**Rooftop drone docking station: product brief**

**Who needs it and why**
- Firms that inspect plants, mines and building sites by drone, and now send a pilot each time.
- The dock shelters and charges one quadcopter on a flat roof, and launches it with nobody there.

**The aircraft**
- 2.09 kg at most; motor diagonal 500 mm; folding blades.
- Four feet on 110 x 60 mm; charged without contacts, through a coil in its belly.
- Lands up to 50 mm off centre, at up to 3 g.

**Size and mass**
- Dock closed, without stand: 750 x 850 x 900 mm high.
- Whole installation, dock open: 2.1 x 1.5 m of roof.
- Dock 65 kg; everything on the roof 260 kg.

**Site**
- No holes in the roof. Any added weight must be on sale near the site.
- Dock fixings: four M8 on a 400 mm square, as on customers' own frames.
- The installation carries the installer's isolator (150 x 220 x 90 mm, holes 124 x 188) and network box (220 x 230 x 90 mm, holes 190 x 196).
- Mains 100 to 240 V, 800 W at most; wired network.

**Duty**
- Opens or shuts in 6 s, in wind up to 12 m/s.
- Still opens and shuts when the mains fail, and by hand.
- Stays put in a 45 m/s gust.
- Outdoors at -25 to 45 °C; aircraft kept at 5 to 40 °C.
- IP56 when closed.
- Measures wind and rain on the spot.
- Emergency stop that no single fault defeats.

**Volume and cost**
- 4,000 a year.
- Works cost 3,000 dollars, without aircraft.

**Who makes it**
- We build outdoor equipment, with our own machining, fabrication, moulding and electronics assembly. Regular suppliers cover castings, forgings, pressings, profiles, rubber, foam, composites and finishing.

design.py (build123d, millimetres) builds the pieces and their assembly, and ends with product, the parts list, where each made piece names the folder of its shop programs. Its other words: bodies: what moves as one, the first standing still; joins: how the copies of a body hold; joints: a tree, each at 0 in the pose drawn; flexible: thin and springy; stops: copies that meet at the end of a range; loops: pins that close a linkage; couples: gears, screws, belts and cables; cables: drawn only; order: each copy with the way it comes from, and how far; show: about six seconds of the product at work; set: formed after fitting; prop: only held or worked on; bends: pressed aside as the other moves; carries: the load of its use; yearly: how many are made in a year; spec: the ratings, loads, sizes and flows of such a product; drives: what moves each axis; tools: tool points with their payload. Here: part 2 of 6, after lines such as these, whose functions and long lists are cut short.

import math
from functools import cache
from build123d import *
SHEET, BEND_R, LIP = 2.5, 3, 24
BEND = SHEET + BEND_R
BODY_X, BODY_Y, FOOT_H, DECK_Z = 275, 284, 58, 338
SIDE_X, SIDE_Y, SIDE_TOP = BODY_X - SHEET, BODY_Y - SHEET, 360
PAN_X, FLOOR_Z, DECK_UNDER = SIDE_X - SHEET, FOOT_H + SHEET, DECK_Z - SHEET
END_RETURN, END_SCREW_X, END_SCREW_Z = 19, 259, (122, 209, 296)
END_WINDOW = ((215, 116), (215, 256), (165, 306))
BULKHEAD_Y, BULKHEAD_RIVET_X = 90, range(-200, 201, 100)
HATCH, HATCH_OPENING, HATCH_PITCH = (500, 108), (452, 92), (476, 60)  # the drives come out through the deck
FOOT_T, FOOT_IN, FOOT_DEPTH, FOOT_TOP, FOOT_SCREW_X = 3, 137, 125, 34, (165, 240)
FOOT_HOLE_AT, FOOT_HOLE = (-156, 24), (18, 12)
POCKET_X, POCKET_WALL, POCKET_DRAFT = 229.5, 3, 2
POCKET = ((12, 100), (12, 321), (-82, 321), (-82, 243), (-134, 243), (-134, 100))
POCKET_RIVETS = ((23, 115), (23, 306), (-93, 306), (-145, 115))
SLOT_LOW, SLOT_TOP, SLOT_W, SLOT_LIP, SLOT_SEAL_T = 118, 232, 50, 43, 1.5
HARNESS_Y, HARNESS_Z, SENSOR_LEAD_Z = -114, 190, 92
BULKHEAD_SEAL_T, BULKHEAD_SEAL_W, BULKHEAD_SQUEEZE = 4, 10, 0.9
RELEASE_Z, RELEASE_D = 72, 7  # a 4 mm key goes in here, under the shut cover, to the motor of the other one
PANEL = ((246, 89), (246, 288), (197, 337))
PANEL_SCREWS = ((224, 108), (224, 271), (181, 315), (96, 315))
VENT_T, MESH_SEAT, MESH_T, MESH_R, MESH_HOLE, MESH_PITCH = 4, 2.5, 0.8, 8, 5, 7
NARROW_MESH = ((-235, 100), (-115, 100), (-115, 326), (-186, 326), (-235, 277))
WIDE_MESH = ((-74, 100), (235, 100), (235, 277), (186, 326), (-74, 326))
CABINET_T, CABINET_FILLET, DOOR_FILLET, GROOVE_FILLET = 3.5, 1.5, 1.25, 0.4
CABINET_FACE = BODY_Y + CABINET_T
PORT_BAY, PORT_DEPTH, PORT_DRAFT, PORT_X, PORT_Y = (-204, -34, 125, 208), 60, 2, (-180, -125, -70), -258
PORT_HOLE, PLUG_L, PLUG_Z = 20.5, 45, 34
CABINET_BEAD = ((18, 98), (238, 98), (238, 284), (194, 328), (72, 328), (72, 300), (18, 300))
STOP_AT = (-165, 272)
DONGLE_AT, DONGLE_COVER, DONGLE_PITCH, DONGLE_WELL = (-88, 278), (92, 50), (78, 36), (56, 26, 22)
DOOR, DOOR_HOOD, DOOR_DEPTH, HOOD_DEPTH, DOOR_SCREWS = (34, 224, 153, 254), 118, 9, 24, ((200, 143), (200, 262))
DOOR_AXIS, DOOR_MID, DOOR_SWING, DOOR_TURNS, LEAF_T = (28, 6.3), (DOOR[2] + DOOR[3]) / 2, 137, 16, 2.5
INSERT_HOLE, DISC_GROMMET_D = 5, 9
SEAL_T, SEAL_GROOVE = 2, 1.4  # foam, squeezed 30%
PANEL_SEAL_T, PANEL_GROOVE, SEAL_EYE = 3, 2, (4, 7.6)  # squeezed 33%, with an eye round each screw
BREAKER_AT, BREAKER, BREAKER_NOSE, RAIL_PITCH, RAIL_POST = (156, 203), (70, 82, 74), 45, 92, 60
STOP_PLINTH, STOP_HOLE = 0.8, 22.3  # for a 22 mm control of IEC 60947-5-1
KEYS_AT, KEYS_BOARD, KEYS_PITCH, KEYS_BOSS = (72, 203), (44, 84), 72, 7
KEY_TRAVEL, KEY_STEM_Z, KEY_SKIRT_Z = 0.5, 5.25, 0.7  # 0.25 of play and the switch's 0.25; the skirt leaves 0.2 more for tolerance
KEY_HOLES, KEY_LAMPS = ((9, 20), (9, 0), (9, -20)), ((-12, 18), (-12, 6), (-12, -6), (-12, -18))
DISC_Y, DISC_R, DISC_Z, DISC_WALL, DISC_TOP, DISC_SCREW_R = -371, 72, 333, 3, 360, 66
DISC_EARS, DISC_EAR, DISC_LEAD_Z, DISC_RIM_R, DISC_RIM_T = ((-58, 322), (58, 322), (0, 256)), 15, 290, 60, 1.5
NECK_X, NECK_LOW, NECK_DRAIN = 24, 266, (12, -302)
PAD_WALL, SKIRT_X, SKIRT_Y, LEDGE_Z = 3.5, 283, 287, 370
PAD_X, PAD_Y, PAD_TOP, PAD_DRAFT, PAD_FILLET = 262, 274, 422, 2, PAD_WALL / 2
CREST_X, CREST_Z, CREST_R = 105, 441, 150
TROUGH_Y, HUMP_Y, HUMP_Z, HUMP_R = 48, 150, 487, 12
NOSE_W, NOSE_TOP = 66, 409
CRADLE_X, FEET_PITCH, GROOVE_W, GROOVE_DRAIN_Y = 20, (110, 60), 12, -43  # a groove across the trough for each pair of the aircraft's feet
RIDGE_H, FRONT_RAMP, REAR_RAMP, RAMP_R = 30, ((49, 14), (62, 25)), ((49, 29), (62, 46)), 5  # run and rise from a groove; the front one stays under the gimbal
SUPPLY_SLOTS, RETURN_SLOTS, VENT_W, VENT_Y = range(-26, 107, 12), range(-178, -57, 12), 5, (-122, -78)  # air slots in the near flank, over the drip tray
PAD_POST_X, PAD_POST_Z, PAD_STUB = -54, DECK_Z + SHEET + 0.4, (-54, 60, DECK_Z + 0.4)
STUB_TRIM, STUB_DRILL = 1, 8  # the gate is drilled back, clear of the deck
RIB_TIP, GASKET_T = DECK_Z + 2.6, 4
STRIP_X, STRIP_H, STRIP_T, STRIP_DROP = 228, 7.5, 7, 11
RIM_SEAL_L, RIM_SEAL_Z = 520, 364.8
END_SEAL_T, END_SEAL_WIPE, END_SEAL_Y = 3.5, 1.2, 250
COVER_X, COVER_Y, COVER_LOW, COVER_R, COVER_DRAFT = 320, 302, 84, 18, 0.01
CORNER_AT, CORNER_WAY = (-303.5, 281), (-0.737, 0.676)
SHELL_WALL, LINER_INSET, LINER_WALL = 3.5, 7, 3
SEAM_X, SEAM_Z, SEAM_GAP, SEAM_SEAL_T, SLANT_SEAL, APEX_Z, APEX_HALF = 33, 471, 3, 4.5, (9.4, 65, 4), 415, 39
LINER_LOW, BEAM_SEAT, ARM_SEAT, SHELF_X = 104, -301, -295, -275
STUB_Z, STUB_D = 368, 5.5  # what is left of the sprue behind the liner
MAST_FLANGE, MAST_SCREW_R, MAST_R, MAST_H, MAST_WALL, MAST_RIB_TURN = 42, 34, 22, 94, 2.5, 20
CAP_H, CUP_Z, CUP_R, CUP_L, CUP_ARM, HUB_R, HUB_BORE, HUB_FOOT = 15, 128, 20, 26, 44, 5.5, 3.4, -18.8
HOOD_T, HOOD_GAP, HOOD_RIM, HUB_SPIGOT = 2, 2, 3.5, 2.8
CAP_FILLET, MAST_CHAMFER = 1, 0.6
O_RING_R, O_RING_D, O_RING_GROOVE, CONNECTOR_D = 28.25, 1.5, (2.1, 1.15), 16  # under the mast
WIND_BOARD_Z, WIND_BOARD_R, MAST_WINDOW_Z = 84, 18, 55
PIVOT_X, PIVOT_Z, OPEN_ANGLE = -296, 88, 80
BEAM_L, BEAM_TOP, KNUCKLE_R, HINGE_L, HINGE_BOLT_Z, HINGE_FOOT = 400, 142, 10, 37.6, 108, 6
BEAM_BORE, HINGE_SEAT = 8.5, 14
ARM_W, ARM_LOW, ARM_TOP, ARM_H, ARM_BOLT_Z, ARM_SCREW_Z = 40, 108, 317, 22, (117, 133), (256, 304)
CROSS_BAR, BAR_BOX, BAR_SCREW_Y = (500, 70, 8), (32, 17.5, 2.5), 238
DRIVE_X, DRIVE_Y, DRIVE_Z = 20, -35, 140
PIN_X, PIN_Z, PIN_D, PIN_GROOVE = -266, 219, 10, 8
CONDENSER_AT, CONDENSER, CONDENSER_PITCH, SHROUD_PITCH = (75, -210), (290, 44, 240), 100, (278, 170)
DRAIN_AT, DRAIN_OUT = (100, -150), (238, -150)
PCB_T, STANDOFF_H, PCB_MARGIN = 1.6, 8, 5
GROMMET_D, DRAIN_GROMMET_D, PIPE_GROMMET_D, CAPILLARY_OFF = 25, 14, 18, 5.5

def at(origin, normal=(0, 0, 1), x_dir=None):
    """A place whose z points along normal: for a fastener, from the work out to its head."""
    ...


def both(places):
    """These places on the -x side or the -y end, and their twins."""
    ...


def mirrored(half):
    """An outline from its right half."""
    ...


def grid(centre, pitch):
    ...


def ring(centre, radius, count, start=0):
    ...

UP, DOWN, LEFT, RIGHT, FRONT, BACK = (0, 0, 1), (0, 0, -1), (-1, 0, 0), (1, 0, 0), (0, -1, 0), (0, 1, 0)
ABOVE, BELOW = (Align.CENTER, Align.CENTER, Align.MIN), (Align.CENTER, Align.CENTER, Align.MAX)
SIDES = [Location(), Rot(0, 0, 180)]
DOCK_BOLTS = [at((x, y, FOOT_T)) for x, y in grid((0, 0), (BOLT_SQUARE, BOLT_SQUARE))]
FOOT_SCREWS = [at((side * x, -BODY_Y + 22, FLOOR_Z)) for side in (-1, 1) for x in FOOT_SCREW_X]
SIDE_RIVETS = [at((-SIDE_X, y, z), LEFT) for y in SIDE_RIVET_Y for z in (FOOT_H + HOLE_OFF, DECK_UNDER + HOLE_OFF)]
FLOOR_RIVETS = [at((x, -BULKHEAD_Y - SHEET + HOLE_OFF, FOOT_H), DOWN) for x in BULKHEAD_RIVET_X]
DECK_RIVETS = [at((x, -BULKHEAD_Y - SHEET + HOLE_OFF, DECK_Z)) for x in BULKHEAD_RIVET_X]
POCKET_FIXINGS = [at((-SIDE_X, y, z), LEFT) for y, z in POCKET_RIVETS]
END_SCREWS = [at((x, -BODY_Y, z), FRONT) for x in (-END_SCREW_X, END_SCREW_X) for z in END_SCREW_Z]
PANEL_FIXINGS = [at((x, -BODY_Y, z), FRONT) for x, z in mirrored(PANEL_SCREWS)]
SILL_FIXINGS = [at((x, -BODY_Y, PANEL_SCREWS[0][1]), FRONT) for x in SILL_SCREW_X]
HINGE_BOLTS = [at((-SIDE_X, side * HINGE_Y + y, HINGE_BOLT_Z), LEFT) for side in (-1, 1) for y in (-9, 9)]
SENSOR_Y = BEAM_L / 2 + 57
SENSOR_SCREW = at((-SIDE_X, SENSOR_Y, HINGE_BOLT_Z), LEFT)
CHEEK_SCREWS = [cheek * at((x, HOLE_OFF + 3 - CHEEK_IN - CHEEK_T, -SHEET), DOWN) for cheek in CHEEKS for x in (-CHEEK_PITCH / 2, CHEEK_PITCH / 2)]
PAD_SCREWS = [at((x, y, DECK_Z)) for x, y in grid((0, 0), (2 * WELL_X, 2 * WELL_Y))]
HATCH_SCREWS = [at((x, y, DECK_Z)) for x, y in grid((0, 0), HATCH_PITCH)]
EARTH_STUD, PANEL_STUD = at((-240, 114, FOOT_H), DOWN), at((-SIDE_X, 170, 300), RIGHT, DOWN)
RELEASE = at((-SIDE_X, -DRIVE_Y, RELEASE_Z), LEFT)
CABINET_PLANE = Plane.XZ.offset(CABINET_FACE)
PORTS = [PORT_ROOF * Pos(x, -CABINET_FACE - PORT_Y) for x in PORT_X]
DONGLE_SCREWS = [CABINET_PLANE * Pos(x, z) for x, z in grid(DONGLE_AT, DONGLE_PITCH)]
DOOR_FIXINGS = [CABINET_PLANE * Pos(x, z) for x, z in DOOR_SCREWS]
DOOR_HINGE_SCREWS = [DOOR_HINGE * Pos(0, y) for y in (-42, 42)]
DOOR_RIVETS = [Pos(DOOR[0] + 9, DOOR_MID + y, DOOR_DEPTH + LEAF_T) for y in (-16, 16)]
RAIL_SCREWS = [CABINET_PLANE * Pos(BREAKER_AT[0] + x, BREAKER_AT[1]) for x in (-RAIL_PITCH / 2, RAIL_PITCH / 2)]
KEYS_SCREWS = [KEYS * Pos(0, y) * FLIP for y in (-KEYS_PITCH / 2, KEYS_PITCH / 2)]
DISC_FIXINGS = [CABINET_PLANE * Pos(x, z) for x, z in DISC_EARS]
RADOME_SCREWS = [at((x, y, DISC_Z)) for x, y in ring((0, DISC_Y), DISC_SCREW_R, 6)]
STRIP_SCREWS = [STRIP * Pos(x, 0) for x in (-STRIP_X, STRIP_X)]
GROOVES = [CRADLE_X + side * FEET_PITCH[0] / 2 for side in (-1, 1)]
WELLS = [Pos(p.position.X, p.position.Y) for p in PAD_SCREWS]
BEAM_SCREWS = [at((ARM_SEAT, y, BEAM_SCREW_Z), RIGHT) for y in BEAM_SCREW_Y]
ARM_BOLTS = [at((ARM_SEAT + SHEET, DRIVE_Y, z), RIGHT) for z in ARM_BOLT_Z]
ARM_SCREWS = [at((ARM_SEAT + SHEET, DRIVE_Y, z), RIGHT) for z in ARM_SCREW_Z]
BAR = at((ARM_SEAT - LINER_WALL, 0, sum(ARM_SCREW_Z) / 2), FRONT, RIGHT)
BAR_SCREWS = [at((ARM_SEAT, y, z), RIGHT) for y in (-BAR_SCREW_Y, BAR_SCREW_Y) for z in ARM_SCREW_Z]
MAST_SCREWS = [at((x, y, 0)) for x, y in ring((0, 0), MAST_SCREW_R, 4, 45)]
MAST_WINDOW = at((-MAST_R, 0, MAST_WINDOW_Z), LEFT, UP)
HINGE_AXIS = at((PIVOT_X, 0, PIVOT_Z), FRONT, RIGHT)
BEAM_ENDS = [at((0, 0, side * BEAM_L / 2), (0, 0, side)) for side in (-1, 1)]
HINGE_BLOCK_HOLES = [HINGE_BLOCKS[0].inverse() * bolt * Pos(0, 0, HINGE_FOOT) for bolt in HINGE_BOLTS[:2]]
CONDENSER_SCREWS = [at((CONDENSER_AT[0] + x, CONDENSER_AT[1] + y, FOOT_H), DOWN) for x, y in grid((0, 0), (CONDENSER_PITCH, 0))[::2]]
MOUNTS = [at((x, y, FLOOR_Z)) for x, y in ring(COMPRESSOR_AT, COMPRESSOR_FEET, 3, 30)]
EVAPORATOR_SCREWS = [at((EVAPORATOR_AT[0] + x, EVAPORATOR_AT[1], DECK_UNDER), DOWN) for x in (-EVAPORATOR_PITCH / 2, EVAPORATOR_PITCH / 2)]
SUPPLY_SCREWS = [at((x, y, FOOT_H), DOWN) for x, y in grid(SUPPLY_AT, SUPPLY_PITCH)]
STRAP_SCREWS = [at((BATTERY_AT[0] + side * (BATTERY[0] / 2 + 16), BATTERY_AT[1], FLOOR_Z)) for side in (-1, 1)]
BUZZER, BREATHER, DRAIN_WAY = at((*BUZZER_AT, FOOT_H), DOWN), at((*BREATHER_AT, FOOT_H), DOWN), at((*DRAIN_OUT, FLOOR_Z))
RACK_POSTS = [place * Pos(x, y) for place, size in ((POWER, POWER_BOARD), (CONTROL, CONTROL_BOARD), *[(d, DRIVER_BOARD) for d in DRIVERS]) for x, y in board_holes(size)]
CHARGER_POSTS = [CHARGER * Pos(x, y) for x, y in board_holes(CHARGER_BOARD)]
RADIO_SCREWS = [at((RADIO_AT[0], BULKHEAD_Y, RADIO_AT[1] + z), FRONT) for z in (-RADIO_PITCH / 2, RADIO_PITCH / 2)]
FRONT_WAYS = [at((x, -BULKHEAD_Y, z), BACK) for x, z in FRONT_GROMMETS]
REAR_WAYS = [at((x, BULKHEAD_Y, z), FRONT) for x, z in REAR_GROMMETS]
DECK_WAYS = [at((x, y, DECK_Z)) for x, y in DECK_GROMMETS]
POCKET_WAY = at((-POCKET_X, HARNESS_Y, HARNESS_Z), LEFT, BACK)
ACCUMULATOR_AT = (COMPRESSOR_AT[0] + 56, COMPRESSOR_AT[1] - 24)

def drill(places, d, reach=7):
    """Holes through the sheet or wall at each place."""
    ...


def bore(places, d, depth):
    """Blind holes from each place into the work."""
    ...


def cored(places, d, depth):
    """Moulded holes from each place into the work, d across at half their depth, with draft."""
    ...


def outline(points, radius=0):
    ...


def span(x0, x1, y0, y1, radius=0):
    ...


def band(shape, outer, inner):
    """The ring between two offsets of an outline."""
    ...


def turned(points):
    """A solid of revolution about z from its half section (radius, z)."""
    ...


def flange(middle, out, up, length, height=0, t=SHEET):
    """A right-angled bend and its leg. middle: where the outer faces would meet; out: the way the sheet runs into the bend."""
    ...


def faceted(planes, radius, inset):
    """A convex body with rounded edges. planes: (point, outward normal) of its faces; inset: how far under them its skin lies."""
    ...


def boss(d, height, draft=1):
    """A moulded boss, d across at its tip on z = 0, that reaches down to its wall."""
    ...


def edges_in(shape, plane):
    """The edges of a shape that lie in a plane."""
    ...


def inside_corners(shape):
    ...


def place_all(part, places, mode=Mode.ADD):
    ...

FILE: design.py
def make_mast():
    r, w = MAST_R, MAST_WALL
    with BuildPart() as mast:
        with BuildSketch(Plane.XZ) as section:
            Polygon((r + 4, 0), (MAST_FLANGE, 0), (MAST_FLANGE, 2.5), (MAST_FLANGE - 0.5, 3.5), (r + 6.5, 3.5), (r + 0.8, 20),
                    (r - 0.2, MAST_H - MAST_CHAMFER), (r - 0.2 - MAST_CHAMFER, MAST_H), (r - w + 0.3, MAST_H),
                    (r - w + 0.1, WIND_BOARD_Z), (r - w - 2.6, WIND_BOARD_Z), (r - w - 2.6, WIND_BOARD_Z - 2), (r - w - 0.3, WIND_BOARD_Z - 3), (r - w + 0.9, 19.5), align=None)
            fillet(section.vertices().filter_by(lambda v: 19 < v.Y < 21), 30)
            fillet(section.vertices().sort_by_distance((r + 6.5, 3.5))[0], w / 2)
            add(span(O_RING_R - O_RING_GROOVE[0] / 2, O_RING_R + O_RING_GROOVE[0] / 2, 0, O_RING_GROOVE[1]), mode=Mode.SUBTRACT)
        revolve(axis=Axis.Z)
        with BuildPart(mode=Mode.PRIVATE) as gusset:
            with BuildSketch(Plane.XY.offset(3)):
                add(span(r - 1, MAST_FLANGE - 2, -1.5, 1.5))
            extrude(amount=22, taper=1)
            with BuildSketch(Plane.XZ):
                Polygon((r + 5, 3), (MAST_FLANGE - 2, 3), (r + 6, 12), (r, 24), (r, 19), align=None)
            extrude(amount=2, both=True, mode=Mode.INTERSECT)
        with PolarLocations(0, 4):
            add(gusset.part)
        with BuildPart(mode=Mode.PRIVATE) as bead:
            with BuildSketch(Plane.XY.offset(3)):
                add(span(r - 3, MAST_FLANGE - 2, -1.5, 1.5))
            extrude(amount=MAST_H - 9, taper=0.6)
            with BuildSketch(Plane.XZ):
                Polygon((r + 5, 3), (r + 7.6, 3), (r + 1.7, 21), (r + 0.6, MAST_H - 6), (r - 1, MAST_H - 6), (r - 0.3, 20), align=None)
            extrude(amount=2, both=True, mode=Mode.INTERSECT)
        place_all(bead.part, [Rot(0, 0, side * 90 + k * MAST_RIB_TURN) for side in (-1, 1) for k in (-1, 1)])
        drill(MAST_SCREWS, 4.5)
        place_all(camera_window(), [MAST_WINDOW], Mode.SUBTRACT)
    return mast.part


def camera_window(reach=8):
    with BuildPart() as window:
        with BuildSketch(Plane.XY.offset(-6)):
            RectangleRounded(48, 14, 3)
        extrude(amount=reach, taper=-12)
    return window.part


def make_mast_cap():
    """Closes the mast and carries the rotor's two bearings, one each side of a shoulder."""
    r = MAST_R
    with BuildPart() as cap:
        with BuildSketch(Plane.XZ):
            Polygon((r - 0.1, -5), (r + 2, -5), (r + 1.9, 2), (r - 2.7, 2), (r - 3, CAP_H - 4), (7, CAP_H), (4.5, CAP_H), (4.46, CAP_H - 4), (3.8, CAP_H - 4), (3.7, 8), (3.8, 5), (4.46, 5), (4.5, 1),
                    (6.8, 1), (7.1, CAP_H - 2.4), (r - 5, CAP_H - 5.6), (r - 4.7, 0), (r - 0.15, 0), align=None)
        revolve(axis=Axis.Z)
        fillet(inside_corners(cap).sort_by(SortBy.RADIUS)[2:], CAP_FILLET)  # all but the bearings' seats
    return cap.part


def make_rain_hood():
    """Turns with the cups, and reaches down over the cap and its bearings. Origin on top of the mast."""
    r, under = MAST_R, CAP_H + HOOD_GAP
    with BuildPart() as hood:
        add(turned([(HUB_SPIGOT + 0.1, under), (8, under), (r - 1, under - 4.5), (r - 0.8, HOOD_RIM), (r + 1.2, HOOD_RIM), (r + 1, under - 3), (8.3, under + HOOD_T), (HUB_SPIGOT + 0.05, under + HOOD_T)]))
        fillet(inside_corners(hood), HOOD_T / 2)
    return hood.part


def cup_places():
    return [Rot(0, 0, 120 * k) * at((CUP_ARM, -CUP_L / 3, 0), FRONT) for k in range(3)]


def cup_form(wall):
    """A cone that opens toward +z, with a blunt tip."""
    with BuildPart() as form:
        with BuildSketch(Plane.XZ) as section:
            Polygon((0, 0), (CUP_R - 1.3 * wall, 0), (4 - 0.6 * wall, wall - CUP_L), (0, wall - CUP_L), align=None)
            fillet(section.vertices().group_by(Axis.Y)[0].sort_by(Axis.X)[-1], 3 - wall)
        revolve(axis=Axis.Z)
    return form.part


def rotor_moulding():
    shoulder = MAST_H + CAP_H + HOOD_GAP + HOOD_T - CUP_Z
    with BuildPart() as rotor:
        add(turned([(0, 7), (HUB_R - 1.5, 7), (HUB_R - 1.2, 0), (HUB_R - 1.4, shoulder), (HUB_SPIGOT, shoulder), (HUB_SPIGOT - 0.05, HUB_FOOT), (0, HUB_FOOT)]))
        with BuildSketch():
            with PolarLocations(CUP_ARM / 2, 3):
                Rectangle(CUP_ARM - 4, 4.5)
        extrude(amount=1.4, both=True)
        place_all(cup_form(0), cup_places())
        place_all(cup_form(1.5), cup_places(), Mode.SUBTRACT)
        cored([at((0, 0, HUB_FOOT), DOWN)], 2.9, 23)
    return rotor.part


def make_wind_rotor():
    with BuildPart() as rotor:
        add(rotor_moulding())
        drill([Location()], HUB_BORE, 20)
    return rotor.part


# The hub is pressed over the knurled tip as far as the shoulder, which leaves 0.2 of end play.
ROTOR_SHAFT = [(0, -4), (2.05, -4), (2.05, -6), (3, -6), (3, -1), (2.7, -1), (2.7, 0), (1.99, 0), (1.99, 14.2), (1.73, 14.2), (1.73, 39.7), (1.43, 40), (0, 40)]


def make_rotor_shaft():
    return turned(ROTOR_SHAFT)


# ================================================================ landing pad
def drafted_box(half_x, half_y, radius, low, top, draft, datum):
    """A box with round corners that has its sizes at the height datum and narrows upward."""
    grow = (datum - low) * math.tan(math.radians(draft))
    with BuildPart() as box:
        with BuildSketch(Plane.XY.offset(low)):
            RectangleRounded(2 * (half_x + grow), 2 * (half_y + grow), radius + grow)
        extrude(amount=top - low, taper=draft)
    return box.part


def crest_line(reach):
    return [(-reach, PAD_TOP), (-CREST_X, PAD_TOP), (0, CREST_Z), (CREST_X, PAD_TOP), (reach, PAD_TOP)]


def over_cradle():
    """The room above the trough's floor, seen along y. From 60 mm either way, its ramps and the ridge between them slide the aircraft's feet into the grooves."""
    ramps = []
    for side, groove, ramp in zip((-1, 1), GROOVES, (FRONT_RAMP, REAR_RAMP)):
        edge, (run, rise) = groove + side * GROOVE_W / 2, ramp[-1]
        ramps.append([(groove - side * GROOVE_W / 2, 0), (edge, 0), *[(edge + side * x, z) for x, z in ramp], (edge + side * (run + rise + 10), -10), (side * 320, -10), (side * 320, 150)])
    with BuildSketch() as room:
        Polygon(*[(x, LEDGE_Z + z) for x, z in (*reversed(ramps[0]), (CRADLE_X, RIDGE_H), *ramps[1])], align=None)
        fillet(room.vertices().filter_by(lambda v: LEDGE_Z + 1 < v.Y < HUMP_Z), RAMP_R)
    return room.sketch


def trough(wall):
    """Its flanks centre the aircraft along y, and its floor along x."""
    with BuildPart() as room:
        with BuildSketch(Plane.YZ):
            Polygon(*mirrored([(TROUGH_Y, LEDGE_Z), (HUMP_Y, HUMP_Z)]), align=None)
            if wall:
                offset(amount=wall, kind=Kind.ARC)
        extrude(amount=300, both=True)
        with BuildSketch(Plane.XZ):
            add(over_cradle())
            if wall:
                offset(amount=wall, kind=Kind.ARC)
        extrude(amount=300, both=True, mode=Mode.INTERSECT)
    return room.part


@cache
def pad_top(wall, low):
    """Corner decks, humps and the trough, from the height low; wall: how far under the skin."""
    flank = Vector(0, LEDGE_Z - HUMP_Z, HUMP_Y - TROUGH_Y)
    planes = [((0, 0, HUMP_Z), UP), ((0, 0, 392), DOWN), ((0, HUMP_Y, HUMP_Z), flank), ((0, 228, PAD_TOP), (0, 65, 53)), ((0, PAD_Y - 20, 0), BACK)]
    for side in (-1, 1):
        planes += [((side * 135, 0, HUMP_Z), (side * 27, 0, 74)), ((side * 250, 0, PAD_TOP), (side * 38, 0, 42)), ((side * 105, 228, PAD_TOP), (side * 0.42, 0.9, 0.92)), ((side * (PAD_X - 6), 0, 0), (side, 0, 0))]
    with BuildPart() as top:
        add(drafted_box(PAD_X - wall, PAD_Y - wall, 16 - wall, low, HUMP_Z, PAD_DRAFT, LEDGE_Z))
        with BuildSketch(Plane.XZ) as crest:
            Polygon(*crest_line(300), (300, 300), (-300, 300), align=None)
            fillet(crest.vertices().filter_by(lambda v: abs(v.X) < 200), CREST_R)
            if wall:
                offset(amount=-wall)
        extrude(amount=300, both=True, mode=Mode.INTERSECT)
        fillet(top.edges().filter_by(lambda e: e.bounding_box().min.Z > PAD_TOP - 8 and e.bounding_box().size.Y < 400 or e.bounding_box().min.Z > PAD_TOP - 8 and abs(e.center().X) > 200), 6 - wall)
        add(trough(wall), mode=Mode.SUBTRACT)
        if wall == PAD_WALL:
            fillet(top.edges(Select.NEW), PAD_FILLET)
        place_all(faceted(planes, HUMP_R, wall), SIDES)
    return top.part


def pad_nose(wall):
    """The boss in the middle of each end, which fills the gap under the covers' seam."""
    with BuildPart() as nose:
        with BuildSketch(Plane.XY.offset(DECK_Z)):
            add(span(wall - NOSE_W / 2, NOSE_W / 2 - wall, wall - SKIRT_Y - 2.5, 14 - PAD_Y, 6.5 - wall))
        extrude(amount=NOSE_TOP - wall - DECK_Z, taper=2)
        if wall:
            split(bisect_by=Plane((0, 1.1 - PAD_Y, DECK_Z), z_dir=(0, -1, -COVER_DRAFT)))
            fillet(nose.edges().group_by(Axis.Z)[-1] + nose.faces().sort_by(Axis.Y)[-1].edges().sort_by(Axis.Z)[1:3], PAD_FILLET)
    return nose.part


def pad_well(wall):
    """The screw well in a corner deck (wall = 0), or the cup round it."""
    floor = DECK_Z + PAD_WALL - 1.25 * wall
    with BuildPart() as well:
        add(turned([(0, floor), (7 + wall, floor), (8.6 + wall, PAD_TOP + 1 - wall), (0, PAD_TOP + 1 - wall)]))
        fillet(well.edges().sort_by(Axis.Z)[0], PAD_FILLET)
    return well.part


def pad_vents():
    with BuildPart() as vents:
        with BuildSketch(Plane.XY.offset(LEDGE_Z + 25)):
            with Locations(*[(x, sum(VENT_Y) / 2) for x in (*SUPPLY_SLOTS, *RETURN_SLOTS)]):
                RectangleRounded(VENT_W, VENT_Y[1] - VENT_Y[0], 1.5)
        extrude(amount=65, taper=-1)
    return vents.part


@cache
def pad_moulding():
    with BuildPart() as pad:
        add(drafted_box(SKIRT_X, SKIRT_Y, 9, DECK_Z, LEDGE_Z, 1, DECK_Z))
        fillet(pad.edges().group_by(Axis.Z)[-1], 3)
        add(pad_top(0, LEDGE_Z - 5))
        place_all(pad_nose(0), SIDES)
        fillet(inside_corners(pad), PAD_FILLET)
        add(pad_top(PAD_WALL, DECK_Z - 5), mode=Mode.SUBTRACT)
        with BuildPart(mode=Mode.SUBTRACT) as channel:  # between the skirt and the rib that presses on the gasket
            add(drafted_box(SKIRT_X - PAD_WALL, SKIRT_Y - PAD_WALL, 5.5, DECK_Z - 5, LEDGE_Z - PAD_WALL, 1, DECK_Z))
            fillet(channel.edges().group_by(Axis.Z)[-1], PAD_FILLET)
            add(drafted_box(PAD_X - 0.8, PAD_Y - 0.8, 15.2, RIB_TIP, LEDGE_Z, -1, RIB_TIP), mode=Mode.SUBTRACT)
            fillet(channel.edges(Select.NEW), PAD_FILLET / 2)
        place_all(pad_nose(PAD_WALL), SIDES, Mode.SUBTRACT)
        place_all(pad_well(2.8), WELLS)
        fillet(inside_corners(pad), PAD_FILLET)
        place_all(pad_well(0), WELLS, Mode.SUBTRACT)
        place_all(boss(STUB_D, LEDGE_Z - PAD_POST_Z + 1.5, 0.6), [at((PAD_POST_X, 0, PAD_POST_Z), DOWN)])  # props the trough when the aircraft lands
        add(at(PAD_STUB, DOWN) * boss(STUB_D, 50, 0.6) - trough(PAD_WALL - 1))  # what is left of the sprue
        drill(PAD_SCREWS, 5.5)
        add(pad_vents(), mode=Mode.SUBTRACT)
        cored([Pos(x, GROOVE_DRAIN_Y, LEDGE_Z + 1) for x in GROOVES], 6, PAD_WALL + 2)
    return pad.part


def make_pad():
    with BuildPart() as pad:
        add(pad_moulding())
        drill(both(STRIP_SCREWS), 3.4, PAD_WALL + 1)
        place_all(turned([(0, -1), (STUB_DRILL / 2, -1), (STUB_DRILL / 2, STUB_TRIM), (0, STUB_TRIM + 0.3 * STUB_DRILL)]), [PAD_STUB], Mode.SUBTRACT)
    return pad.part


def make_crown_strip():
    with BuildPart() as strip:
        with BuildSketch():
            with BuildLine():
                FilletPolyline(*[(x, z - PAD_TOP) for x, z in crest_line(STRIP_X)], radius=CREST_R)
                offset(amount=STRIP_H / 2)
            make_face()
            with Locations((-STRIP_X, 0), (STRIP_X, 0)):
                Circle(5)
        extrude(amount=STRIP_T)
        fillet(strip.edges().group_by(Axis.Z)[-1], 1.5)
        drill([Pos(x, 0) for x in (-STRIP_X, STRIP_X)], 3.4, 10)
    return strip.part


RIM_SEAL = mirrored([(5, 0), (5, 8.5), (4.5, 11.5), (3, 14), (1, 15.3)])
RIM_SEAL_BORE = mirrored([(3.4, 1.6), (3.4, 8.5), (3, 10.9), (1.9, 12.8), (0.6, 13.6)])


def make_rim_seal():
    with BuildPart() as seal:
        with BuildSketch():
            Polygon(*RIM_SEAL, align=None)
            Polygon(*RIM_SEAL_BORE, align=None, mode=Mode.SUBTRACT)
        extrude(amount=RIM_SEAL_L / 2, both=True)
    return seal.part


def ledge_line(lift):
    """Along the pad's ledge and over its nose, seen along y."""
    slope = math.tan(math.radians(2))
    return [(x + lift, z + lift) for x, z in ((COVER_X, LEDGE_Z), *[(NOSE_W / 2 - slope * (z - DECK_Z), z) for z in (LEDGE_Z, NOSE_TOP)])]


def make_end_seal():
    """Soft sponge with a slip skin. The liners' draft wedges them onto its edge, along an end and round its corners to the rim seals; its peak fills the tip of the gap between the covers."""
    inset = LINER_INSET + LINER_WALL - END_SEAL_WIPE
    edge, side = COVER_Y - inset, END_SEAL_WIPE - ARM_SEAT
    corner = -CORNER_AT[0] + (inset + CORNER_WAY[1] * (edge - 3 - CORNER_AT[1])) / CORNER_WAY[0]
    half = [(side, -END_SEAL_Y), (side, 3 - edge + (corner - side) * CORNER_WAY[0] / CORNER_WAY[1]), (corner, 3 - edge)]
    with BuildPart() as seal:
        with BuildSketch(Plane.XZ) as section:
            under, over = mirrored(ledge_line(0)), mirrored([*ledge_line(END_SEAL_T), (8, NOSE_TOP + END_SEAL_T), (2, APEX_Z)])
            Polygon(*reversed(under), *over, align=None)
            fillet(section.vertices().filter_by(lambda v: abs(v.X) < NOSE_W and v.Y < LEDGE_Z + 1), PAD_FILLET)
        extrude(amount=COVER_Y)
        with BuildSketch(Plane.XY.offset(DECK_Z)) as plan:
            Polygon(*[(-x, y) for x, y in half], (0, -edge), *reversed(half), align=None)
            fillet(plan.vertices().filter_by(lambda v: abs(v.X) > PAD_X and v.Y < -END_SEAL_Y - 1), COVER_R - inset)
            RectangleRounded(2 * PAD_X + 3, 2 * PAD_Y + 3, 17.5, mode=Mode.SUBTRACT)
        extrude(amount=100, mode=Mode.INTERSECT)
    return seal.part


def make_pad_gasket():
    with BuildPart() as gasket:
        with BuildSketch():
            RectangleRounded(2 * PAD_X + 4, 2 * PAD_Y + 3, 18)
            RectangleRounded(2 * PAD_X - 14, 2 * PAD_Y - 14, 9, mode=Mode.SUBTRACT)
        extrude(amount=GASKET_T)
    return gasket.part


# ================================================================ chassis
CLINCH_HOLE = {4: 5.4, 5: 6.4, 6: 8.7}
STANDOFF_D, RIVET_HOLE = 4.2, 4.1


def pan(z):
    """A tray with four upturned lips, its underside at z."""
    with BuildPart() as tray:
        with BuildSketch(Plane.XY.offset(z)):
            Rectangle(2 * (PAN_X - BEND), 2 * (SIDE_Y - BEND))
        extrude(amount=SHEET)
        place_all(flange((-PAN_X, 0, z), LEFT, UP, 2 * (SIDE_Y - BEND - 3), LIP), SIDES)
        place_all(flange((0, -SIDE_Y, z), FRONT, UP, 2 * (SIDE_X - LIP - 4), LIP), SIDES)
        drill(both(SIDE_RIVETS), RIVET_HOLE)
    return tray.part


def make_floor():
    with BuildPart() as floor:
        add(pan(FOOT_H))
        drill(both(FLOOR_RIVETS), RIVET_HOLE)
        drill(both(FOOT_SCREWS + CHEEK_SCREWS), 6.6)
        drill(CONDENSER_SCREWS + MOUNTS + SUPPLY_SCREWS, 4.5)
        drill(STRAP_SCREWS, CLINCH_HOLE[5])
        drill([EARTH_STUD], 5.5)
        drill(both([RELEASE]), RELEASE_D)
        drill([at((x, 0, FOOT_H)) for x in (-200, 200)], 10)  # drains
        drill([DRAIN_WAY], DRAIN_GROMMET_D)
        drill([BUZZER, BREATHER], PORT_HOLE)
        with BuildSketch(Plane.XY.offset(FOOT_H)):  # the condenser's air leaves downward
            with Locations((CONDENSER_AT[0], -145)):
                with GridLocations(12, 0, 22, 1):
                    SlotOverall(70, 7, rotation=90)
        extrude(amount=SHEET, mode=Mode.SUBTRACT)
    return floor.part

def make_deck():
    with BuildPart() as deck:
        add(pan(DECK_UNDER))
        drill(both(DECK_RIVETS), RIVET_HOLE)
        drill(PAD_SCREWS, CLINCH_HOLE[5])
        drill(EVAPORATOR_SCREWS, 4.5)
        drill(CHARGER_POSTS, STANDOFF_D, 10)
        drill(DECK_WAYS, GROMMET_D)
        drill([at((*ACCUMULATOR_AT, DECK_Z))], PIPE_GROMMET_D)
        drill([at((*DRAIN_AT, DECK_Z))], 10)
        drill(HATCH_SCREWS, CLINCH_HOLE[4])
        place_all(block((*HATCH_OPENING, SHEET), 8), [Pos(0, 0, DECK_UNDER)], Mode.SUBTRACT)
    return deck.part


def make_hatch():
    with BuildPart() as hatch:
        add(block((*HATCH, SHEET), 8))
        drill([Pos(x, y) for x, y in grid((0, 0), HATCH_PITCH)], 4.5)
    return hatch.part


def make_side_panel():
    with BuildPart() as panel:
        with BuildSketch(Plane.YZ.offset(-SIDE_X)):
            add(span(BEND - SIDE_Y, SIDE_Y - BEND, FOOT_H, SIDE_TOP))
            add(outline(POCKET, 6), mode=Mode.SUBTRACT)
        extrude(amount=SHEET)
        for side in (-1, 1):
            add(flange((-SIDE_X, side * SIDE_Y, (FOOT_H + SIDE_TOP) / 2), (0, side, 0), RIGHT, SIDE_TOP - FOOT_H, LIP))
        drill(SIDE_RIVETS + POCKET_FIXINGS, RIVET_HOLE)
        drill(HINGE_BOLTS, CLINCH_HOLE[6])
        drill([SENSOR_SCREW] + both(END_SCREWS), CLINCH_HOLE[4])
        drill([at((-SIDE_X, SENSOR_Y, SENSOR_LEAD_Z), LEFT)], 6)
        drill([PANEL_STUD], 5)
        drill([RELEASE], RELEASE_D)
    return panel.part


def make_end_frame():
    with BuildPart() as frame:
        with BuildSketch(Plane.XZ.offset(SIDE_Y)):
            add(span(BEND - BODY_X, BODY_X - BEND, FOOT_H, DECK_Z - 0.5))
            add(outline(mirrored(END_WINDOW), 5), mode=Mode.SUBTRACT)
        extrude(amount=SHEET)
        for side in (-1, 1):
            add(flange((side * BODY_X, -BODY_Y, (FOOT_H + DECK_Z - 0.5) / 2), (side, 0, 0), BACK, DECK_Z - 0.5 - FOOT_H, END_RETURN))
        drill(END_SCREWS, 4.5)
        drill(PANEL_FIXINGS + SILL_FIXINGS + DISC_FIXINGS[:2], CLINCH_HOLE[4])
    return frame.part


def bulkhead():
    """The wall on the vent side of the drives' tunnel, notched round the pocket.."""
    face, edge, notch = -BULKHEAD_Y - SHEET, PAN_X - SHEET - 0.5, POCKET_X - POCKET_WALL - 2
    low, top, under, over = FLOOR_Z + BEND, DECK_UNDER - BEND, POCKET[0][1] - POCKET_WALL - 1, POCKET[3][1] + POCKET_WALL + 1
    with BuildPart() as wall:
        with BuildSketch(Plane.XZ.offset(BULKHEAD_Y)):
            Polygon((-edge, low), (edge, low), (edge, top), (5 - edge, top), (5 - edge, over), (-notch, over), (-notch, under), (-edge, under), align=None)
        extrude(amount=SHEET)
        add(flange((0, face, FLOOR_Z), DOWN, BACK, 2 * (edge - 8), LIP))
        add(flange((0, face, DECK_UNDER), UP, BACK, 2 * (edge - 8), LIP))
        drill(FLOOR_RIVETS + DECK_RIVETS, RIVET_HOLE)
    return wall.part


def make_bulkhead_seal():
    """A frame on the bulkhead's face, whose rim presses on floor, side panels, pocket and deck."""
    wall, lip, floor = (x + BULKHEAD_SQUEEZE for x in (PAN_X, PAN_X - SHEET, -FLOOR_Z))
    pocket, under, over = POCKET_X - POCKET_WALL + BULKHEAD_SQUEEZE, POCKET[0][1] - POCKET_WALL + 1.5, POCKET[3][1] + POCKET_WALL - 1.5
    top, w = DECK_UNDER + BULKHEAD_SQUEEZE, BULKHEAD_SEAL_W
    with BuildPart() as seal:
        with BuildSketch():
            Polygon((2 - lip, -floor), (lip - 2, -floor), (lip, 2 - floor), (lip, FOOT_H + LIP), (wall, FOOT_H + LIP), (wall, top), (-lip, top),
                    (-lip, over + 1.5), (-pocket, over), (-pocket, under), (-lip, under - 1.5), (-lip, 2 - floor), align=None)
            low, high = FLOOR_Z + w, DECK_UNDER - w
            Polygon((2 * w - wall, low), (wall - 2 * w, low), (wall - 2 * w, high), (2 * w - wall, high), (2 * w - wall, over + w), (w - pocket, over + w), (w - pocket, under - w), (2 * w - wall, under - w),
                    align=None, mode=Mode.SUBTRACT)
            with Locations((-lip, POCKET_RIVETS[2][1])):
                Rectangle(2 * 5.2, 5.8, mode=Mode.SUBTRACT)
        extrude(amount=BULKHEAD_SEAL_T)
    return seal.part


def make_front_bulkhead():
    with BuildPart() as wall:
        add(bulkhead())
        drill(FRONT_WAYS, GROMMET_D)
    return wall.part


def make_rear_bulkhead():
    with BuildPart() as wall:
        add(bulkhead().rotate(Axis.Z, 180))
        drill(REAR_WAYS, GROMMET_D)
        drill(RACK_POSTS, STANDOFF_D, 10)
        drill(RADIO_SCREWS, 4.5)
    return wall.part


def make_left_foot():
    """A bracket under one corner: sole, front web with a lip under the floor, a gusset inside and a low edge outside."""
    bend = BEND_R + FOOT_T
    x0, x1, y0, y1 = -BODY_X, -FOOT_IN, -BODY_Y, FOOT_DEPTH - BODY_Y
    with BuildPart() as foot:
        with BuildSketch():
            add(span(x0 + bend, x1 - bend, y0 + bend, y1))
        extrude(amount=FOOT_T)
        add(flange(((x0 + x1) / 2, y0, 0), FRONT, UP, x1 - x0 - 2 * bend, t=FOOT_T))
        with BuildSketch(Plane.XZ.offset(BODY_Y - FOOT_T)):
            Polygon((x0 + bend, bend), (x1 - bend, bend), (x1, 2 * bend), (x1, FOOT_H - bend), (x0, FOOT_H - bend), (x0, 2 * bend), align=None)
            with Locations(FOOT_HOLE_AT):
                SlotOverall(*FOOT_HOLE, mode=Mode.SUBTRACT)
        extrude(amount=FOOT_T)
        add(flange(((x0 + x1) / 2, y0, FOOT_H), UP, BACK, x1 - x0, FOOT_TOP, FOOT_T))
        for x, out, front, high, back in ((x1, RIGHT, y0 + FOOT_TOP + 2, FOOT_H - 1, 18), (x0, LEFT, y0 + bend + 2, 26, 16)):
            add(flange((x, (front + y1) / 2, 0), out, UP, y1 - front, t=FOOT_T))
            with BuildSketch(Plane.YZ.offset(x)):
                Polygon((front, bend), (y1, bend), (y1, back), (front + 25, high), (front, high), align=None)
            extrude(amount=-FOOT_T * out[0])
        drill(DOCK_BOLTS, 11)
        drill(FOOT_SCREWS, CLINCH_HOLE[6])
    return foot.part


def make_right_foot():
    with BuildPart() as foot:
        add(mirror(make_left_foot(), Plane.YZ, mode=Mode.PRIVATE))
    return foot.part


def pocket_form(wall):
    with BuildPart() as form:
        with BuildSketch(Plane.YZ.offset(-PAN_X)):
            add(outline(POCKET, 6))
            if wall:
                offset(amount=wall)
        extrude(amount=PAN_X - POCKET_X + wall, taper=POCKET_DRAFT)
        fillet(form.edges().group_by(Axis.X)[-1], POCKET_WALL / 2 + wall)
    return form.part


def make_drive_pocket():
    """The recess in the body's side that takes the arm of the shut cover."""
    with BuildPart() as pocket:
        with BuildSketch(Plane.YZ.offset(-PAN_X)):
            add(outline([(y + (19 if y > 0 else -19), z + (-12 if z < 200 else 9)) for y, z in POCKET], 5))
        extrude(amount=SHEET)
        add(pocket_form(POCKET_WALL))
        fillet(inside_corners(pocket), POCKET_WALL / 2)
        add(pocket_form(0), mode=Mode.SUBTRACT)
        with BuildSketch(Plane.YZ.offset(-POCKET_X)):
            add(span(DRIVE_Y - SLOT_W / 2, DRIVE_Y + SLOT_W / 2, SLOT_LOW, SLOT_TOP, 8))
        extrude(amount=POCKET_WALL, mode=Mode.SUBTRACT)
        drill(POCKET_FIXINGS, RIVET_HOLE)
        drill([POCKET_WAY], PORT_HOLE)
    return pocket.part


def make_slot_seal():
    """One of two lips that meet along the middle of the rod's slot. It is bonded by its outer edge, and the rod parts them as it swings; it is drawn flat"""
    with BuildPart() as lip:
        with BuildSketch():
            add(span(0.05, SLOT_LIP, (SLOT_LOW - SLOT_TOP) / 2 - 9, (SLOT_TOP - SLOT_LOW) / 2 + 9, 1))
        extrude(amount=SLOT_SEAL_T)
    return lip.part


# ================================================================ vent end
def panel_blank(thickness):
    with BuildPart() as blank:
        with BuildSketch(Plane.XZ.offset(BODY_Y)):
            add(outline(mirrored(PANEL), 14))
        extrude(amount=thickness, taper=8)
        drill(PANEL_FIXINGS, 4.5)
    return blank.part


def make_vent_panel():
    with BuildPart() as panel:
        add(panel_blank(VENT_T))
        with BuildSketch(Plane.XZ.offset(BODY_Y + MESH_SEAT)):  # seats for the two meshes
            for mesh in (NARROW_MESH, WIDE_MESH):
                add(offset(outline(mesh, MESH_R), 0.5, mode=Mode.PRIVATE))
        extrude(amount=VENT_T, mode=Mode.SUBTRACT)
        with BuildSketch(Plane.XZ.offset(BODY_Y)):  # air windows, with the bars that carry the mesh
            add(outline(mirrored(END_WINDOW), 5))
            add(span(NARROW_MESH[1][0] - 8, WIDE_MESH[0][0] + 8, 0, 400), mode=Mode.SUBTRACT)
            add(span(-BODY_X, 0, 238, 244), mode=Mode.SUBTRACT)
            add(span(WIDE_MESH[0][0], BODY_X, 262, 270), mode=Mode.SUBTRACT)
            with Locations((66, 290)):
                with GridLocations(66, 0, 3, 1):
                    Rectangle(6, 50, mode=Mode.SUBTRACT)
        extrude(amount=VENT_T, mode=Mode.SUBTRACT)
    return panel.part


def mesh_rows(points):
    """Each row of holes in a mesh: (first x, last x, z)."""
    left, right = min(x for x, _ in points) + 8, max(x for x, _ in points) - 8
    limit = END_WINDOW[1][0] + END_WINDOW[1][1] - 2
    rows = []
    for z in range(END_WINDOW[0][1] + 3, END_WINDOW[2][1], MESH_PITCH):
        xs = [x for x in range(left, right + 1, MESH_PITCH) if abs(x) < END_WINDOW[0][0] and abs(x) + z < limit]
        rows.append((xs[0], xs[-1], z))
    return rows


def mesh(points):
    square = Wire.make_rect(MESH_HOLE, MESH_HOLE)
    holes = [Pos(x, z) * square for first, last, z in mesh_rows(points) for x in range(first, last + 1, MESH_PITCH)]
    holes += [Pos(x, z) * Wire.make_circle(2.25) for x, z in mesh_screws(points)]
    return Part(Solid.extrude(Face(outline(points, MESH_R).face().outer_wire(), holes), (0, 0, MESH_T)).solids())


def mesh_screws(points):
    return [(x, z) for x, z in mirrored(PANEL_SCREWS) if min(p[0] for p in points) < x < max(p[0] for p in points)]


def make_narrow_mesh():
    return mesh(NARROW_MESH)


def make_wide_mesh():
    return mesh(WIDE_MESH)


# ================================================================ cabinet end
def cabinet_cups(wall):
    """The bay that shelters the sockets and the dongle's well (wall = 0), or the cups round them."""
    x0, x1, z0, z1 = PORT_BAY
    with BuildPart() as cups:
        with BuildSketch(CABINET_PLANE):
            add(span(x0 - wall, x1 + wall, z0 - wall, z1 + wall, 8 + wall))
        extrude(amount=-PORT_DEPTH - wall, taper=PORT_DRAFT)
        with BuildSketch(CABINET_PLANE):
            with Locations(DONGLE_AT):
                RectangleRounded(DONGLE_WELL[0] + 2 * wall, DONGLE_WELL[1] + 2 * wall, 4 + wall)
        extrude(amount=-DONGLE_WELL[2] - wall, taper=PORT_DRAFT)
        for depth in (PORT_DEPTH, DONGLE_WELL[2]):
            fillet(edges_in(cups, CABINET_PLANE.offset(-depth - wall)), CABINET_FILLET + wall)
    return cups.part


def cabinet_openings():
    """Everything that goes right through the cabinet panel."""
    with BuildPart() as openings:
        with BuildSketch(CABINET_PLANE.offset(2)):
            with Locations(STOP_AT):
                Circle(STOP_HOLE / 2)
            with Locations(BREAKER_AT):
                RectangleRounded(BREAKER[0] + 1, BREAKER_NOSE + 1, 1)
            with Locations(*[(KEYS_AT[0] + x, KEYS_AT[1] + z) for x, z in KEY_HOLES]):
                Circle(4.5)
            with Locations(*[(KEYS_AT[0] + x, KEYS_AT[1] + z) for x, z in KEY_LAMPS]):
                Circle(1.6)
            with Locations((0, DISC_LEAD_Z)):  # the disc antenna's lead
                Circle(DISC_GROMMET_D / 2)
            with Locations(*[(p.position.X, p.position.Z) for p in RAIL_SCREWS]):
                Circle(2.25)
        extrude(amount=-CABINET_T - 2)
        with Locations(CABINET_PLANE * Pos(*DONGLE_AT, -DONGLE_WELL[2])):
            Cylinder(4, 3, align=BELOW)
    return openings.part


def panel_seal_line(play=0):
    edge = outline(mirrored(PANEL), 14)
    screws = [(p.position.X, p.position.Z) for p in PANEL_FIXINGS + SILL_FIXINGS + DISC_FIXINGS[:2]]
    with BuildSketch() as line:
        for x, z in screws:
            turn = -90 if z < END_WINDOW[0][1] else 90 if z > END_WINDOW[2][1] else 90 - math.copysign(90, x)
            with Locations(Pos(x, z) * Rot(0, 0, turn)):
                Circle(SEAL_EYE[1] + play)
                Rectangle(20, 4 + 2 * play, align=(Align.MIN, Align.CENTER))
                Circle(SEAL_EYE[0] - play, mode=Mode.SUBTRACT)
        add(offset(edge, -6, mode=Mode.PRIVATE), mode=Mode.INTERSECT)
        add(band(edge, play - 3, -9 - play))
    return line.sketch


def door_seal_line(play=0):
    return band(span(*DOOR, 10), 0.8 + play, -3.6 - play)


def dongle_seal_line(play=0):
    (x, z), (width, high, _) = DONGLE_AT, DONGLE_WELL
    return band(span(x - width / 2, x + width / 2, z - high / 2, z + high / 2, 4), 6.4 + play, 2 - play)


def flat_seal(line, t=SEAL_T):
    with BuildPart() as seal:
        extrude(line, amount=t, dir=UP)
    return seal.part


def make_panel_seal():
    return flat_seal(panel_seal_line(), PANEL_SEAL_T)


def make_door_seal():
    return flat_seal(door_seal_line())


def make_dongle_seal():
    return flat_seal(dongle_seal_line())


def cabinet_moulding():
    screws, inserts = DONGLE_SCREWS + DOOR_HINGE_SCREWS, DISC_FIXINGS[2:] + DOOR_FIXINGS
    with BuildPart() as panel:
        add(panel_blank(CABINET_T))
        with BuildSketch(CABINET_PLANE):  # beads round the door's half and down the middle, and the stop button's plinth
            add(outline(CABINET_BEAD, 6))
            add(offset(outline(CABINET_BEAD, 6), -2.5, mode=Mode.PRIVATE), mode=Mode.SUBTRACT)
            add(span(-14, -11, 98, 240))
            add(span(11, 14, 98, 240))
            with Locations(*[(p.position.X, p.position.Z) for p in PANEL_FIXINGS + SILL_FIXINGS]):
                Circle(5.5, mode=Mode.SUBTRACT)
            with Locations(STOP_AT):
                RectangleRounded(42, 62, 12)
        extrude(amount=STOP_PLINTH)
        add(cabinet_cups(3))
        fillet(inside_corners(panel).group_by(Axis.Y)[-1], CABINET_FILLET)
        place_all(turned([(0, -1), (3.4, -1), (3.2, -10), (0, -10)]), screws)
        place_all(turned([(0, -1), (5, -1), (4.8, -12), (0, -12)]), inserts)
        place_all(turned([(0, 0), (3.2, 0), (3.4, -KEYS_BOSS - 1), (0, -KEYS_BOSS - 1)]), [p * Pos(0, 0, -PCB_T) for p in KEYS_SCREWS])
        add(cabinet_cups(0), mode=Mode.SUBTRACT)
        add(cabinet_openings(), mode=Mode.SUBTRACT)
        with BuildSketch(CABINET_PLANE.offset(-SEAL_GROOVE)):  # grooves for the seals
            add(door_seal_line(0.4))
            add(dongle_seal_line(0.4))
        extrude(amount=SEAL_GROOVE, mode=Mode.SUBTRACT)
        with BuildSketch(CABINET_PLANE.offset(-CABINET_T)):
            add(panel_seal_line(0.4))
        extrude(amount=PANEL_GROOVE, mode=Mode.SUBTRACT)
        for floor in (SEAL_GROOVE, CABINET_T - PANEL_GROOVE):
            fillet(edges_in(panel, CABINET_PLANE.offset(-floor)), GROOVE_FILLET)
        cored(screws, 2.3, 8.5)
        cored(inserts, INSERT_HOLE, 10.5)
        drill(SILL_FIXINGS + DISC_FIXINGS[:2], 4.5)
        cored([p * Pos(0, 0, -PCB_T) for p in KEYS_SCREWS], 2.3, KEYS_BOSS + 1.5)
    return panel.part


def make_cabinet_panel():
    with BuildPart() as panel:
        add(cabinet_moulding())
        drill(PORTS, PORT_HOLE, 5)
    return panel.part


def door_form(wall):
    x0, x1, z0, z1 = DOOR
    with BuildPart() as form:
        with BuildSketch():
            add(span(x0 + wall, x1 - wall, z0 + wall, z1 - wall, 10 - wall))
        extrude(amount=DOOR_DEPTH - wall, taper=5)
        with BuildSketch():
            add(span(DOOR_HOOD - 6 + wall, x1 - 2 - wall, z0 + 2 + wall, z1 - 2 - wall, 11 - wall))
        hood = extrude(amount=HOOD_DEPTH - wall, taper=5, mode=Mode.PRIVATE)
        add(hood.solid().fillet(5 - wall, hood.edges().group_by(Axis.Z)[-1]))
    return form.part


def make_door():
    with BuildPart() as door:
        add(door_form(0))
        add(door_form(2.5), mode=Mode.SUBTRACT)
        fillet(inside_corners(door), DOOR_FILLET)
        with BuildSketch():
            with Locations(*[(x, z + (4 if z < DOOR[2] else -4)) for x, z in DOOR_SCREWS]):
                SlotOverall(22, 14, rotation=90)
            add(offset(span(*DOOR, 10), -2, mode=Mode.PRIVATE), mode=Mode.SUBTRACT)
        extrude(amount=2.5)
        with BuildSketch(Plane.XY.offset(HOOD_DEPTH)):  # a bead for the finger
            with Locations((DOOR[1] - 24, DOOR_MID)):
                SlotOverall(DOOR[3] - DOOR[2] - 22, 1.6, rotation=90)
        extrude(amount=0.8)
        drill([Pos(x, z) for x, z in DOOR_SCREWS], 4.5, 3)
        drill(DOOR_RIVETS, RIVET_HOLE)
    return door.part


def make_key_cap():
    """Stands just over a switch's plunger. Its shoulder stops behind the panel, and the switch ends its stroke."""
    return turned([(0, KEY_STEM_Z), (1.4, KEY_STEM_Z), (1.5, 10), (2.9, 10), (3, 5.6), (5.3, 5.6), (5.4, KEY_SKIRT_Z), (6.7, KEY_SKIRT_Z), (6.6, KEYS_BOSS), (4.35, KEYS_BOSS), (4.27, 11.5), (0, 11.5)])


def make_dongle_cover():
    with BuildPart() as cover:
        with BuildSketch():
            RectangleRounded(*DONGLE_COVER, 6)
        extrude(amount=2.5)
        with BuildSketch(Plane.XY.offset(2.5)):
            with GridLocations(46, 0, 2, 1):
                RectangleRounded(16, 22, 2)
                Circle(3.5, mode=Mode.SUBTRACT)
            SlotOverall(30, 10, rotation=90)
            SlotOverall(25, 5, rotation=90, mode=Mode.SUBTRACT)
        extrude(amount=1)
        drill([Pos(x, y) for x, y in grid((0, 0), DONGLE_PITCH)], 3.4)
    return cover.part


def bracket_form(wall):
    """Dish and neck of the antenna's bracket (wall = 0), or the room in them."""
    back = -CABINET_FACE - 1 - wall
    with BuildPart() as form:
        with Locations((0, DISC_Y, DISC_Z)):
            Cone(49 - 0.7 * wall, 60 - 1.1 * wall, 22 - wall, align=BELOW)
        with BuildSketch(Plane.XY.offset(DISC_Z)):
            add(span(wall - NECK_X, NECK_X - wall, DISC_Y, back, 4 - wall / 2))
        neck = extrude(amount=NECK_LOW + wall - DISC_Z, taper=1.5, mode=Mode.PRIVATE)
        add(neck.solid().split(Plane((0, -312, NECK_LOW), z_dir=(0, 0.6, 0.8)).offset(wall), Keep.TOP))
    return form.part


def make_antenna_bracket():
    with BuildPart() as bracket:
        with BuildSketch(Plane.XY.offset(DISC_Z)):
            with Locations((0, DISC_Y)):
                Circle(DISC_R)
            Polygon((-DISC_R, DISC_Y), (DISC_R, DISC_Y), (65, -CABINET_FACE - 1), (-65, -CABINET_FACE - 1), align=None)
        extrude(amount=-DISC_WALL)
        add(bracket_form(0))
        fillet(inside_corners(bracket), DISC_WALL / 2)
        for x, z in DISC_EARS:
            top = DISC_Z - 1 if x else NECK_LOW + 1
            with BuildPart():
                with BuildSketch(CABINET_PLANE):
                    with Locations((x, z)):
                        Circle(4.8)
                    Polygon((x - 4.79, z - 0.2), (x + 4.79, z - 0.2), (x + 5.1, top), (x - 5.1, top), align=None)
                extrude(amount=DISC_EAR + 1)
                split(bisect_by=Plane((x, -CABINET_FACE - DISC_EAR, z + 2), z_dir=(0, 1, COVER_DRAFT)))
        place_all(turned([(0, -1), (3.3, -1), (3.2, -9), (0, -9)]), RADOME_SCREWS)
        add(bracket_form(DISC_WALL), mode=Mode.SUBTRACT)
        fillet(inside_corners(bracket) & bracket.edges(Select.LAST), DISC_WALL / 2)
        cored(RADOME_SCREWS, 2.3, 7.5)
        cored([Pos(*NECK_DRAIN, NECK_LOW + DISC_WALL)], 4, DISC_WALL)
        with BuildSketch(CABINET_PLANE):  # the ears are hollow from behind
            with Locations(*[(x, z + 2.4) for x, z in DISC_EARS]):
                SlotOverall(10, 5.2, rotation=90)
        extrude(amount=DISC_EAR - 3, taper=1, mode=Mode.SUBTRACT)
        drill(DISC_FIXINGS, 4.5, DISC_EAR + 1)
        drill([CABINET_PLANE * Pos(0, DISC_LEAD_Z)], 12, 8)
    return bracket.part


def radome_form(wall):
    with BuildPart() as form:
        with BuildSketch(Plane.XZ) as section:
            Polygon((0, 0), (61 - wall, 0), (59.5 - wall, DISC_TOP - DISC_Z - 5 - wall), (0, DISC_TOP - DISC_Z - wall), align=None)
            fillet(section.vertices().sort_by(Axis.X)[-2], 7 - wall)
        revolve(axis=Axis.Z)
    return form.part


def make_radome():
    with BuildPart() as radome:
        with BuildSketch():  # the flange runs back over the bracket's neck
            Circle(DISC_R)
            add(span(-NECK_X - 4, NECK_X + 4, 0, -CABINET_FACE - 1 - DISC_Y, 3))
        extrude(amount=DISC_WALL)
        add(radome_form(0))
        fillet(inside_corners(radome).filter_by(GeomType.CIRCLE), DISC_WALL / 2)
        with BuildPart(mode=Mode.PRIVATE) as rib:
            with BuildSketch(Plane.XY.offset(DISC_WALL)):
                add(span(56, DISC_SCREW_R, -1.1, 1.1))
            extrude(amount=15, taper=1)
            split(bisect_by=Plane((DISC_SCREW_R - 1, 0, DISC_WALL), z_dir=(-15, 0, -4.5)))
        with PolarLocations(0, 6, 30):
            add(rib.part)
        add(radome_form(2.5), mode=Mode.SUBTRACT)
        Cylinder(DISC_RIM_R + 0.2, DISC_RIM_T, align=ABOVE, mode=Mode.SUBTRACT)  # grips the antenna's rim
        drill([Pos(x, y) for x, y in ring((0, 0), DISC_SCREW_R, 6)], 3.4)
    return radome.part


# ================================================================ hinges and arms
def hinge_beam_section():
    with BuildSketch() as section:
        Circle(KNUCKLE_R)
        add(span(BEAM_SEAT - PIVOT_X, ARM_SEAT - PIVOT_X, 0, BEAM_TOP - PIVOT_Z))
        Circle(BEAM_BORE / 2, mode=Mode.SUBTRACT)
    return section.sketch


def make_hinge_beam():
    """An extrusion along the cover's foot; the hinge screws go into the ends of its bore. Origin on the hinge's axis, length along z."""
    with BuildPart() as beam:
        extrude(hinge_beam_section(), amount=BEAM_L / 2, both=True)
        bore(BEAM_ENDS, 10, 20)
        drill([HINGE_AXIS.inverse() * p for p in BEAM_SCREWS], 5.5)
        drill([HINGE_AXIS.inverse() * p for p in ARM_BOLTS], 5, 10)
    return beam.part


def hinge_block_section():
    wall = -SIDE_X - PIVOT_X
    with BuildSketch() as section:
        Circle(KNUCKLE_R + 1)
        add(span(0, wall, -4, 4))
        add(span(wall - HINGE_FOOT, wall, -12, HINGE_BOLT_Z - PIVOT_Z + 9))
        fillet(section.vertices().filter_by(lambda v: abs(abs(v.Y) - 4) < 0.01 and v.X < wall - 1), 2.5)
        Circle(HINGE_SEAT / 2 - 0.75, mode=Mode.SUBTRACT)
    return section.sketch


def make_hinge_block():
    with BuildPart() as block:
        extrude(hinge_block_section(), amount=HINGE_L / 2, both=True)
        drill([Location()], HINGE_SEAT, HINGE_L)
        drill(HINGE_BLOCK_HOLES, 6.6)
    return block.part


def make_arm():
    """A channel up the middle of the cover, with two ears for the push rod's pin."""
    with BuildPart() as arm:
        with BuildSketch(Plane.YZ.offset(ARM_SEAT)):
            add(span(DRIVE_Y - ARM_W / 2 + BEND, DRIVE_Y + ARM_W / 2 - BEND, ARM_LOW, ARM_TOP))
        extrude(amount=SHEET)
        for side in (-1, 1):
            y = DRIVE_Y + side * ARM_W / 2
            add(flange((ARM_SEAT, y, (ARM_LOW + ARM_TOP) / 2), (0, side, 0), RIGHT, ARM_TOP - ARM_LOW))
            with BuildSketch(Plane.XZ.offset(-y)) as cheek:
                edge = ARM_SEAT + ARM_H
                Polygon((ARM_SEAT + BEND, ARM_LOW), (edge - 6, ARM_LOW), (edge, ARM_LOW + 20), (edge, PIN_Z - 50), (PIN_X + 14, PIN_Z - 12), (PIN_X + 14, PIN_Z + 12), (edge, PIN_Z + 50),
                        (edge, ARM_TOP), (ARM_SEAT + BEND, ARM_TOP), align=None)
                fillet(cheek.vertices().filter_by(lambda v: v.X > edge - 1), 8)
            extrude(amount=side * SHEET)
        drill(ARM_SCREWS + ARM_BOLTS, 5.5)
        drill([at((PIN_X, DRIVE_Y, PIN_Z), BACK)], PIN_D, ARM_W)
    return arm.part


def cross_bar_section():
    (_, width, thick), (box, deep, wall) = CROSS_BAR, BAR_BOX
    with BuildSketch() as section:
        add(span(-thick, 0, -width / 2, width / 2))
        add(span(-deep, 0, -box / 2, box / 2, 2))
        add(span(wall - deep, -wall, wall - box / 2, box / 2 - wall, 1), mode=Mode.SUBTRACT)
    return section.sketch


def make_cross_bar():
    """A boxed extrusion between liner and shell, which takes the arm's pull out to the cover's stiff corners: 450 N/mm, or 290 N m a degree at the hinge."""
    with BuildPart() as bar:
        extrude(cross_bar_section(), amount=CROSS_BAR[0] / 2, both=True)
        drill([BAR.inverse() * p for p in BAR_SCREWS], 5.5, 15)
        drill([BAR.inverse() * p for p in ARM_SCREWS], 5, 15)
    return bar.part
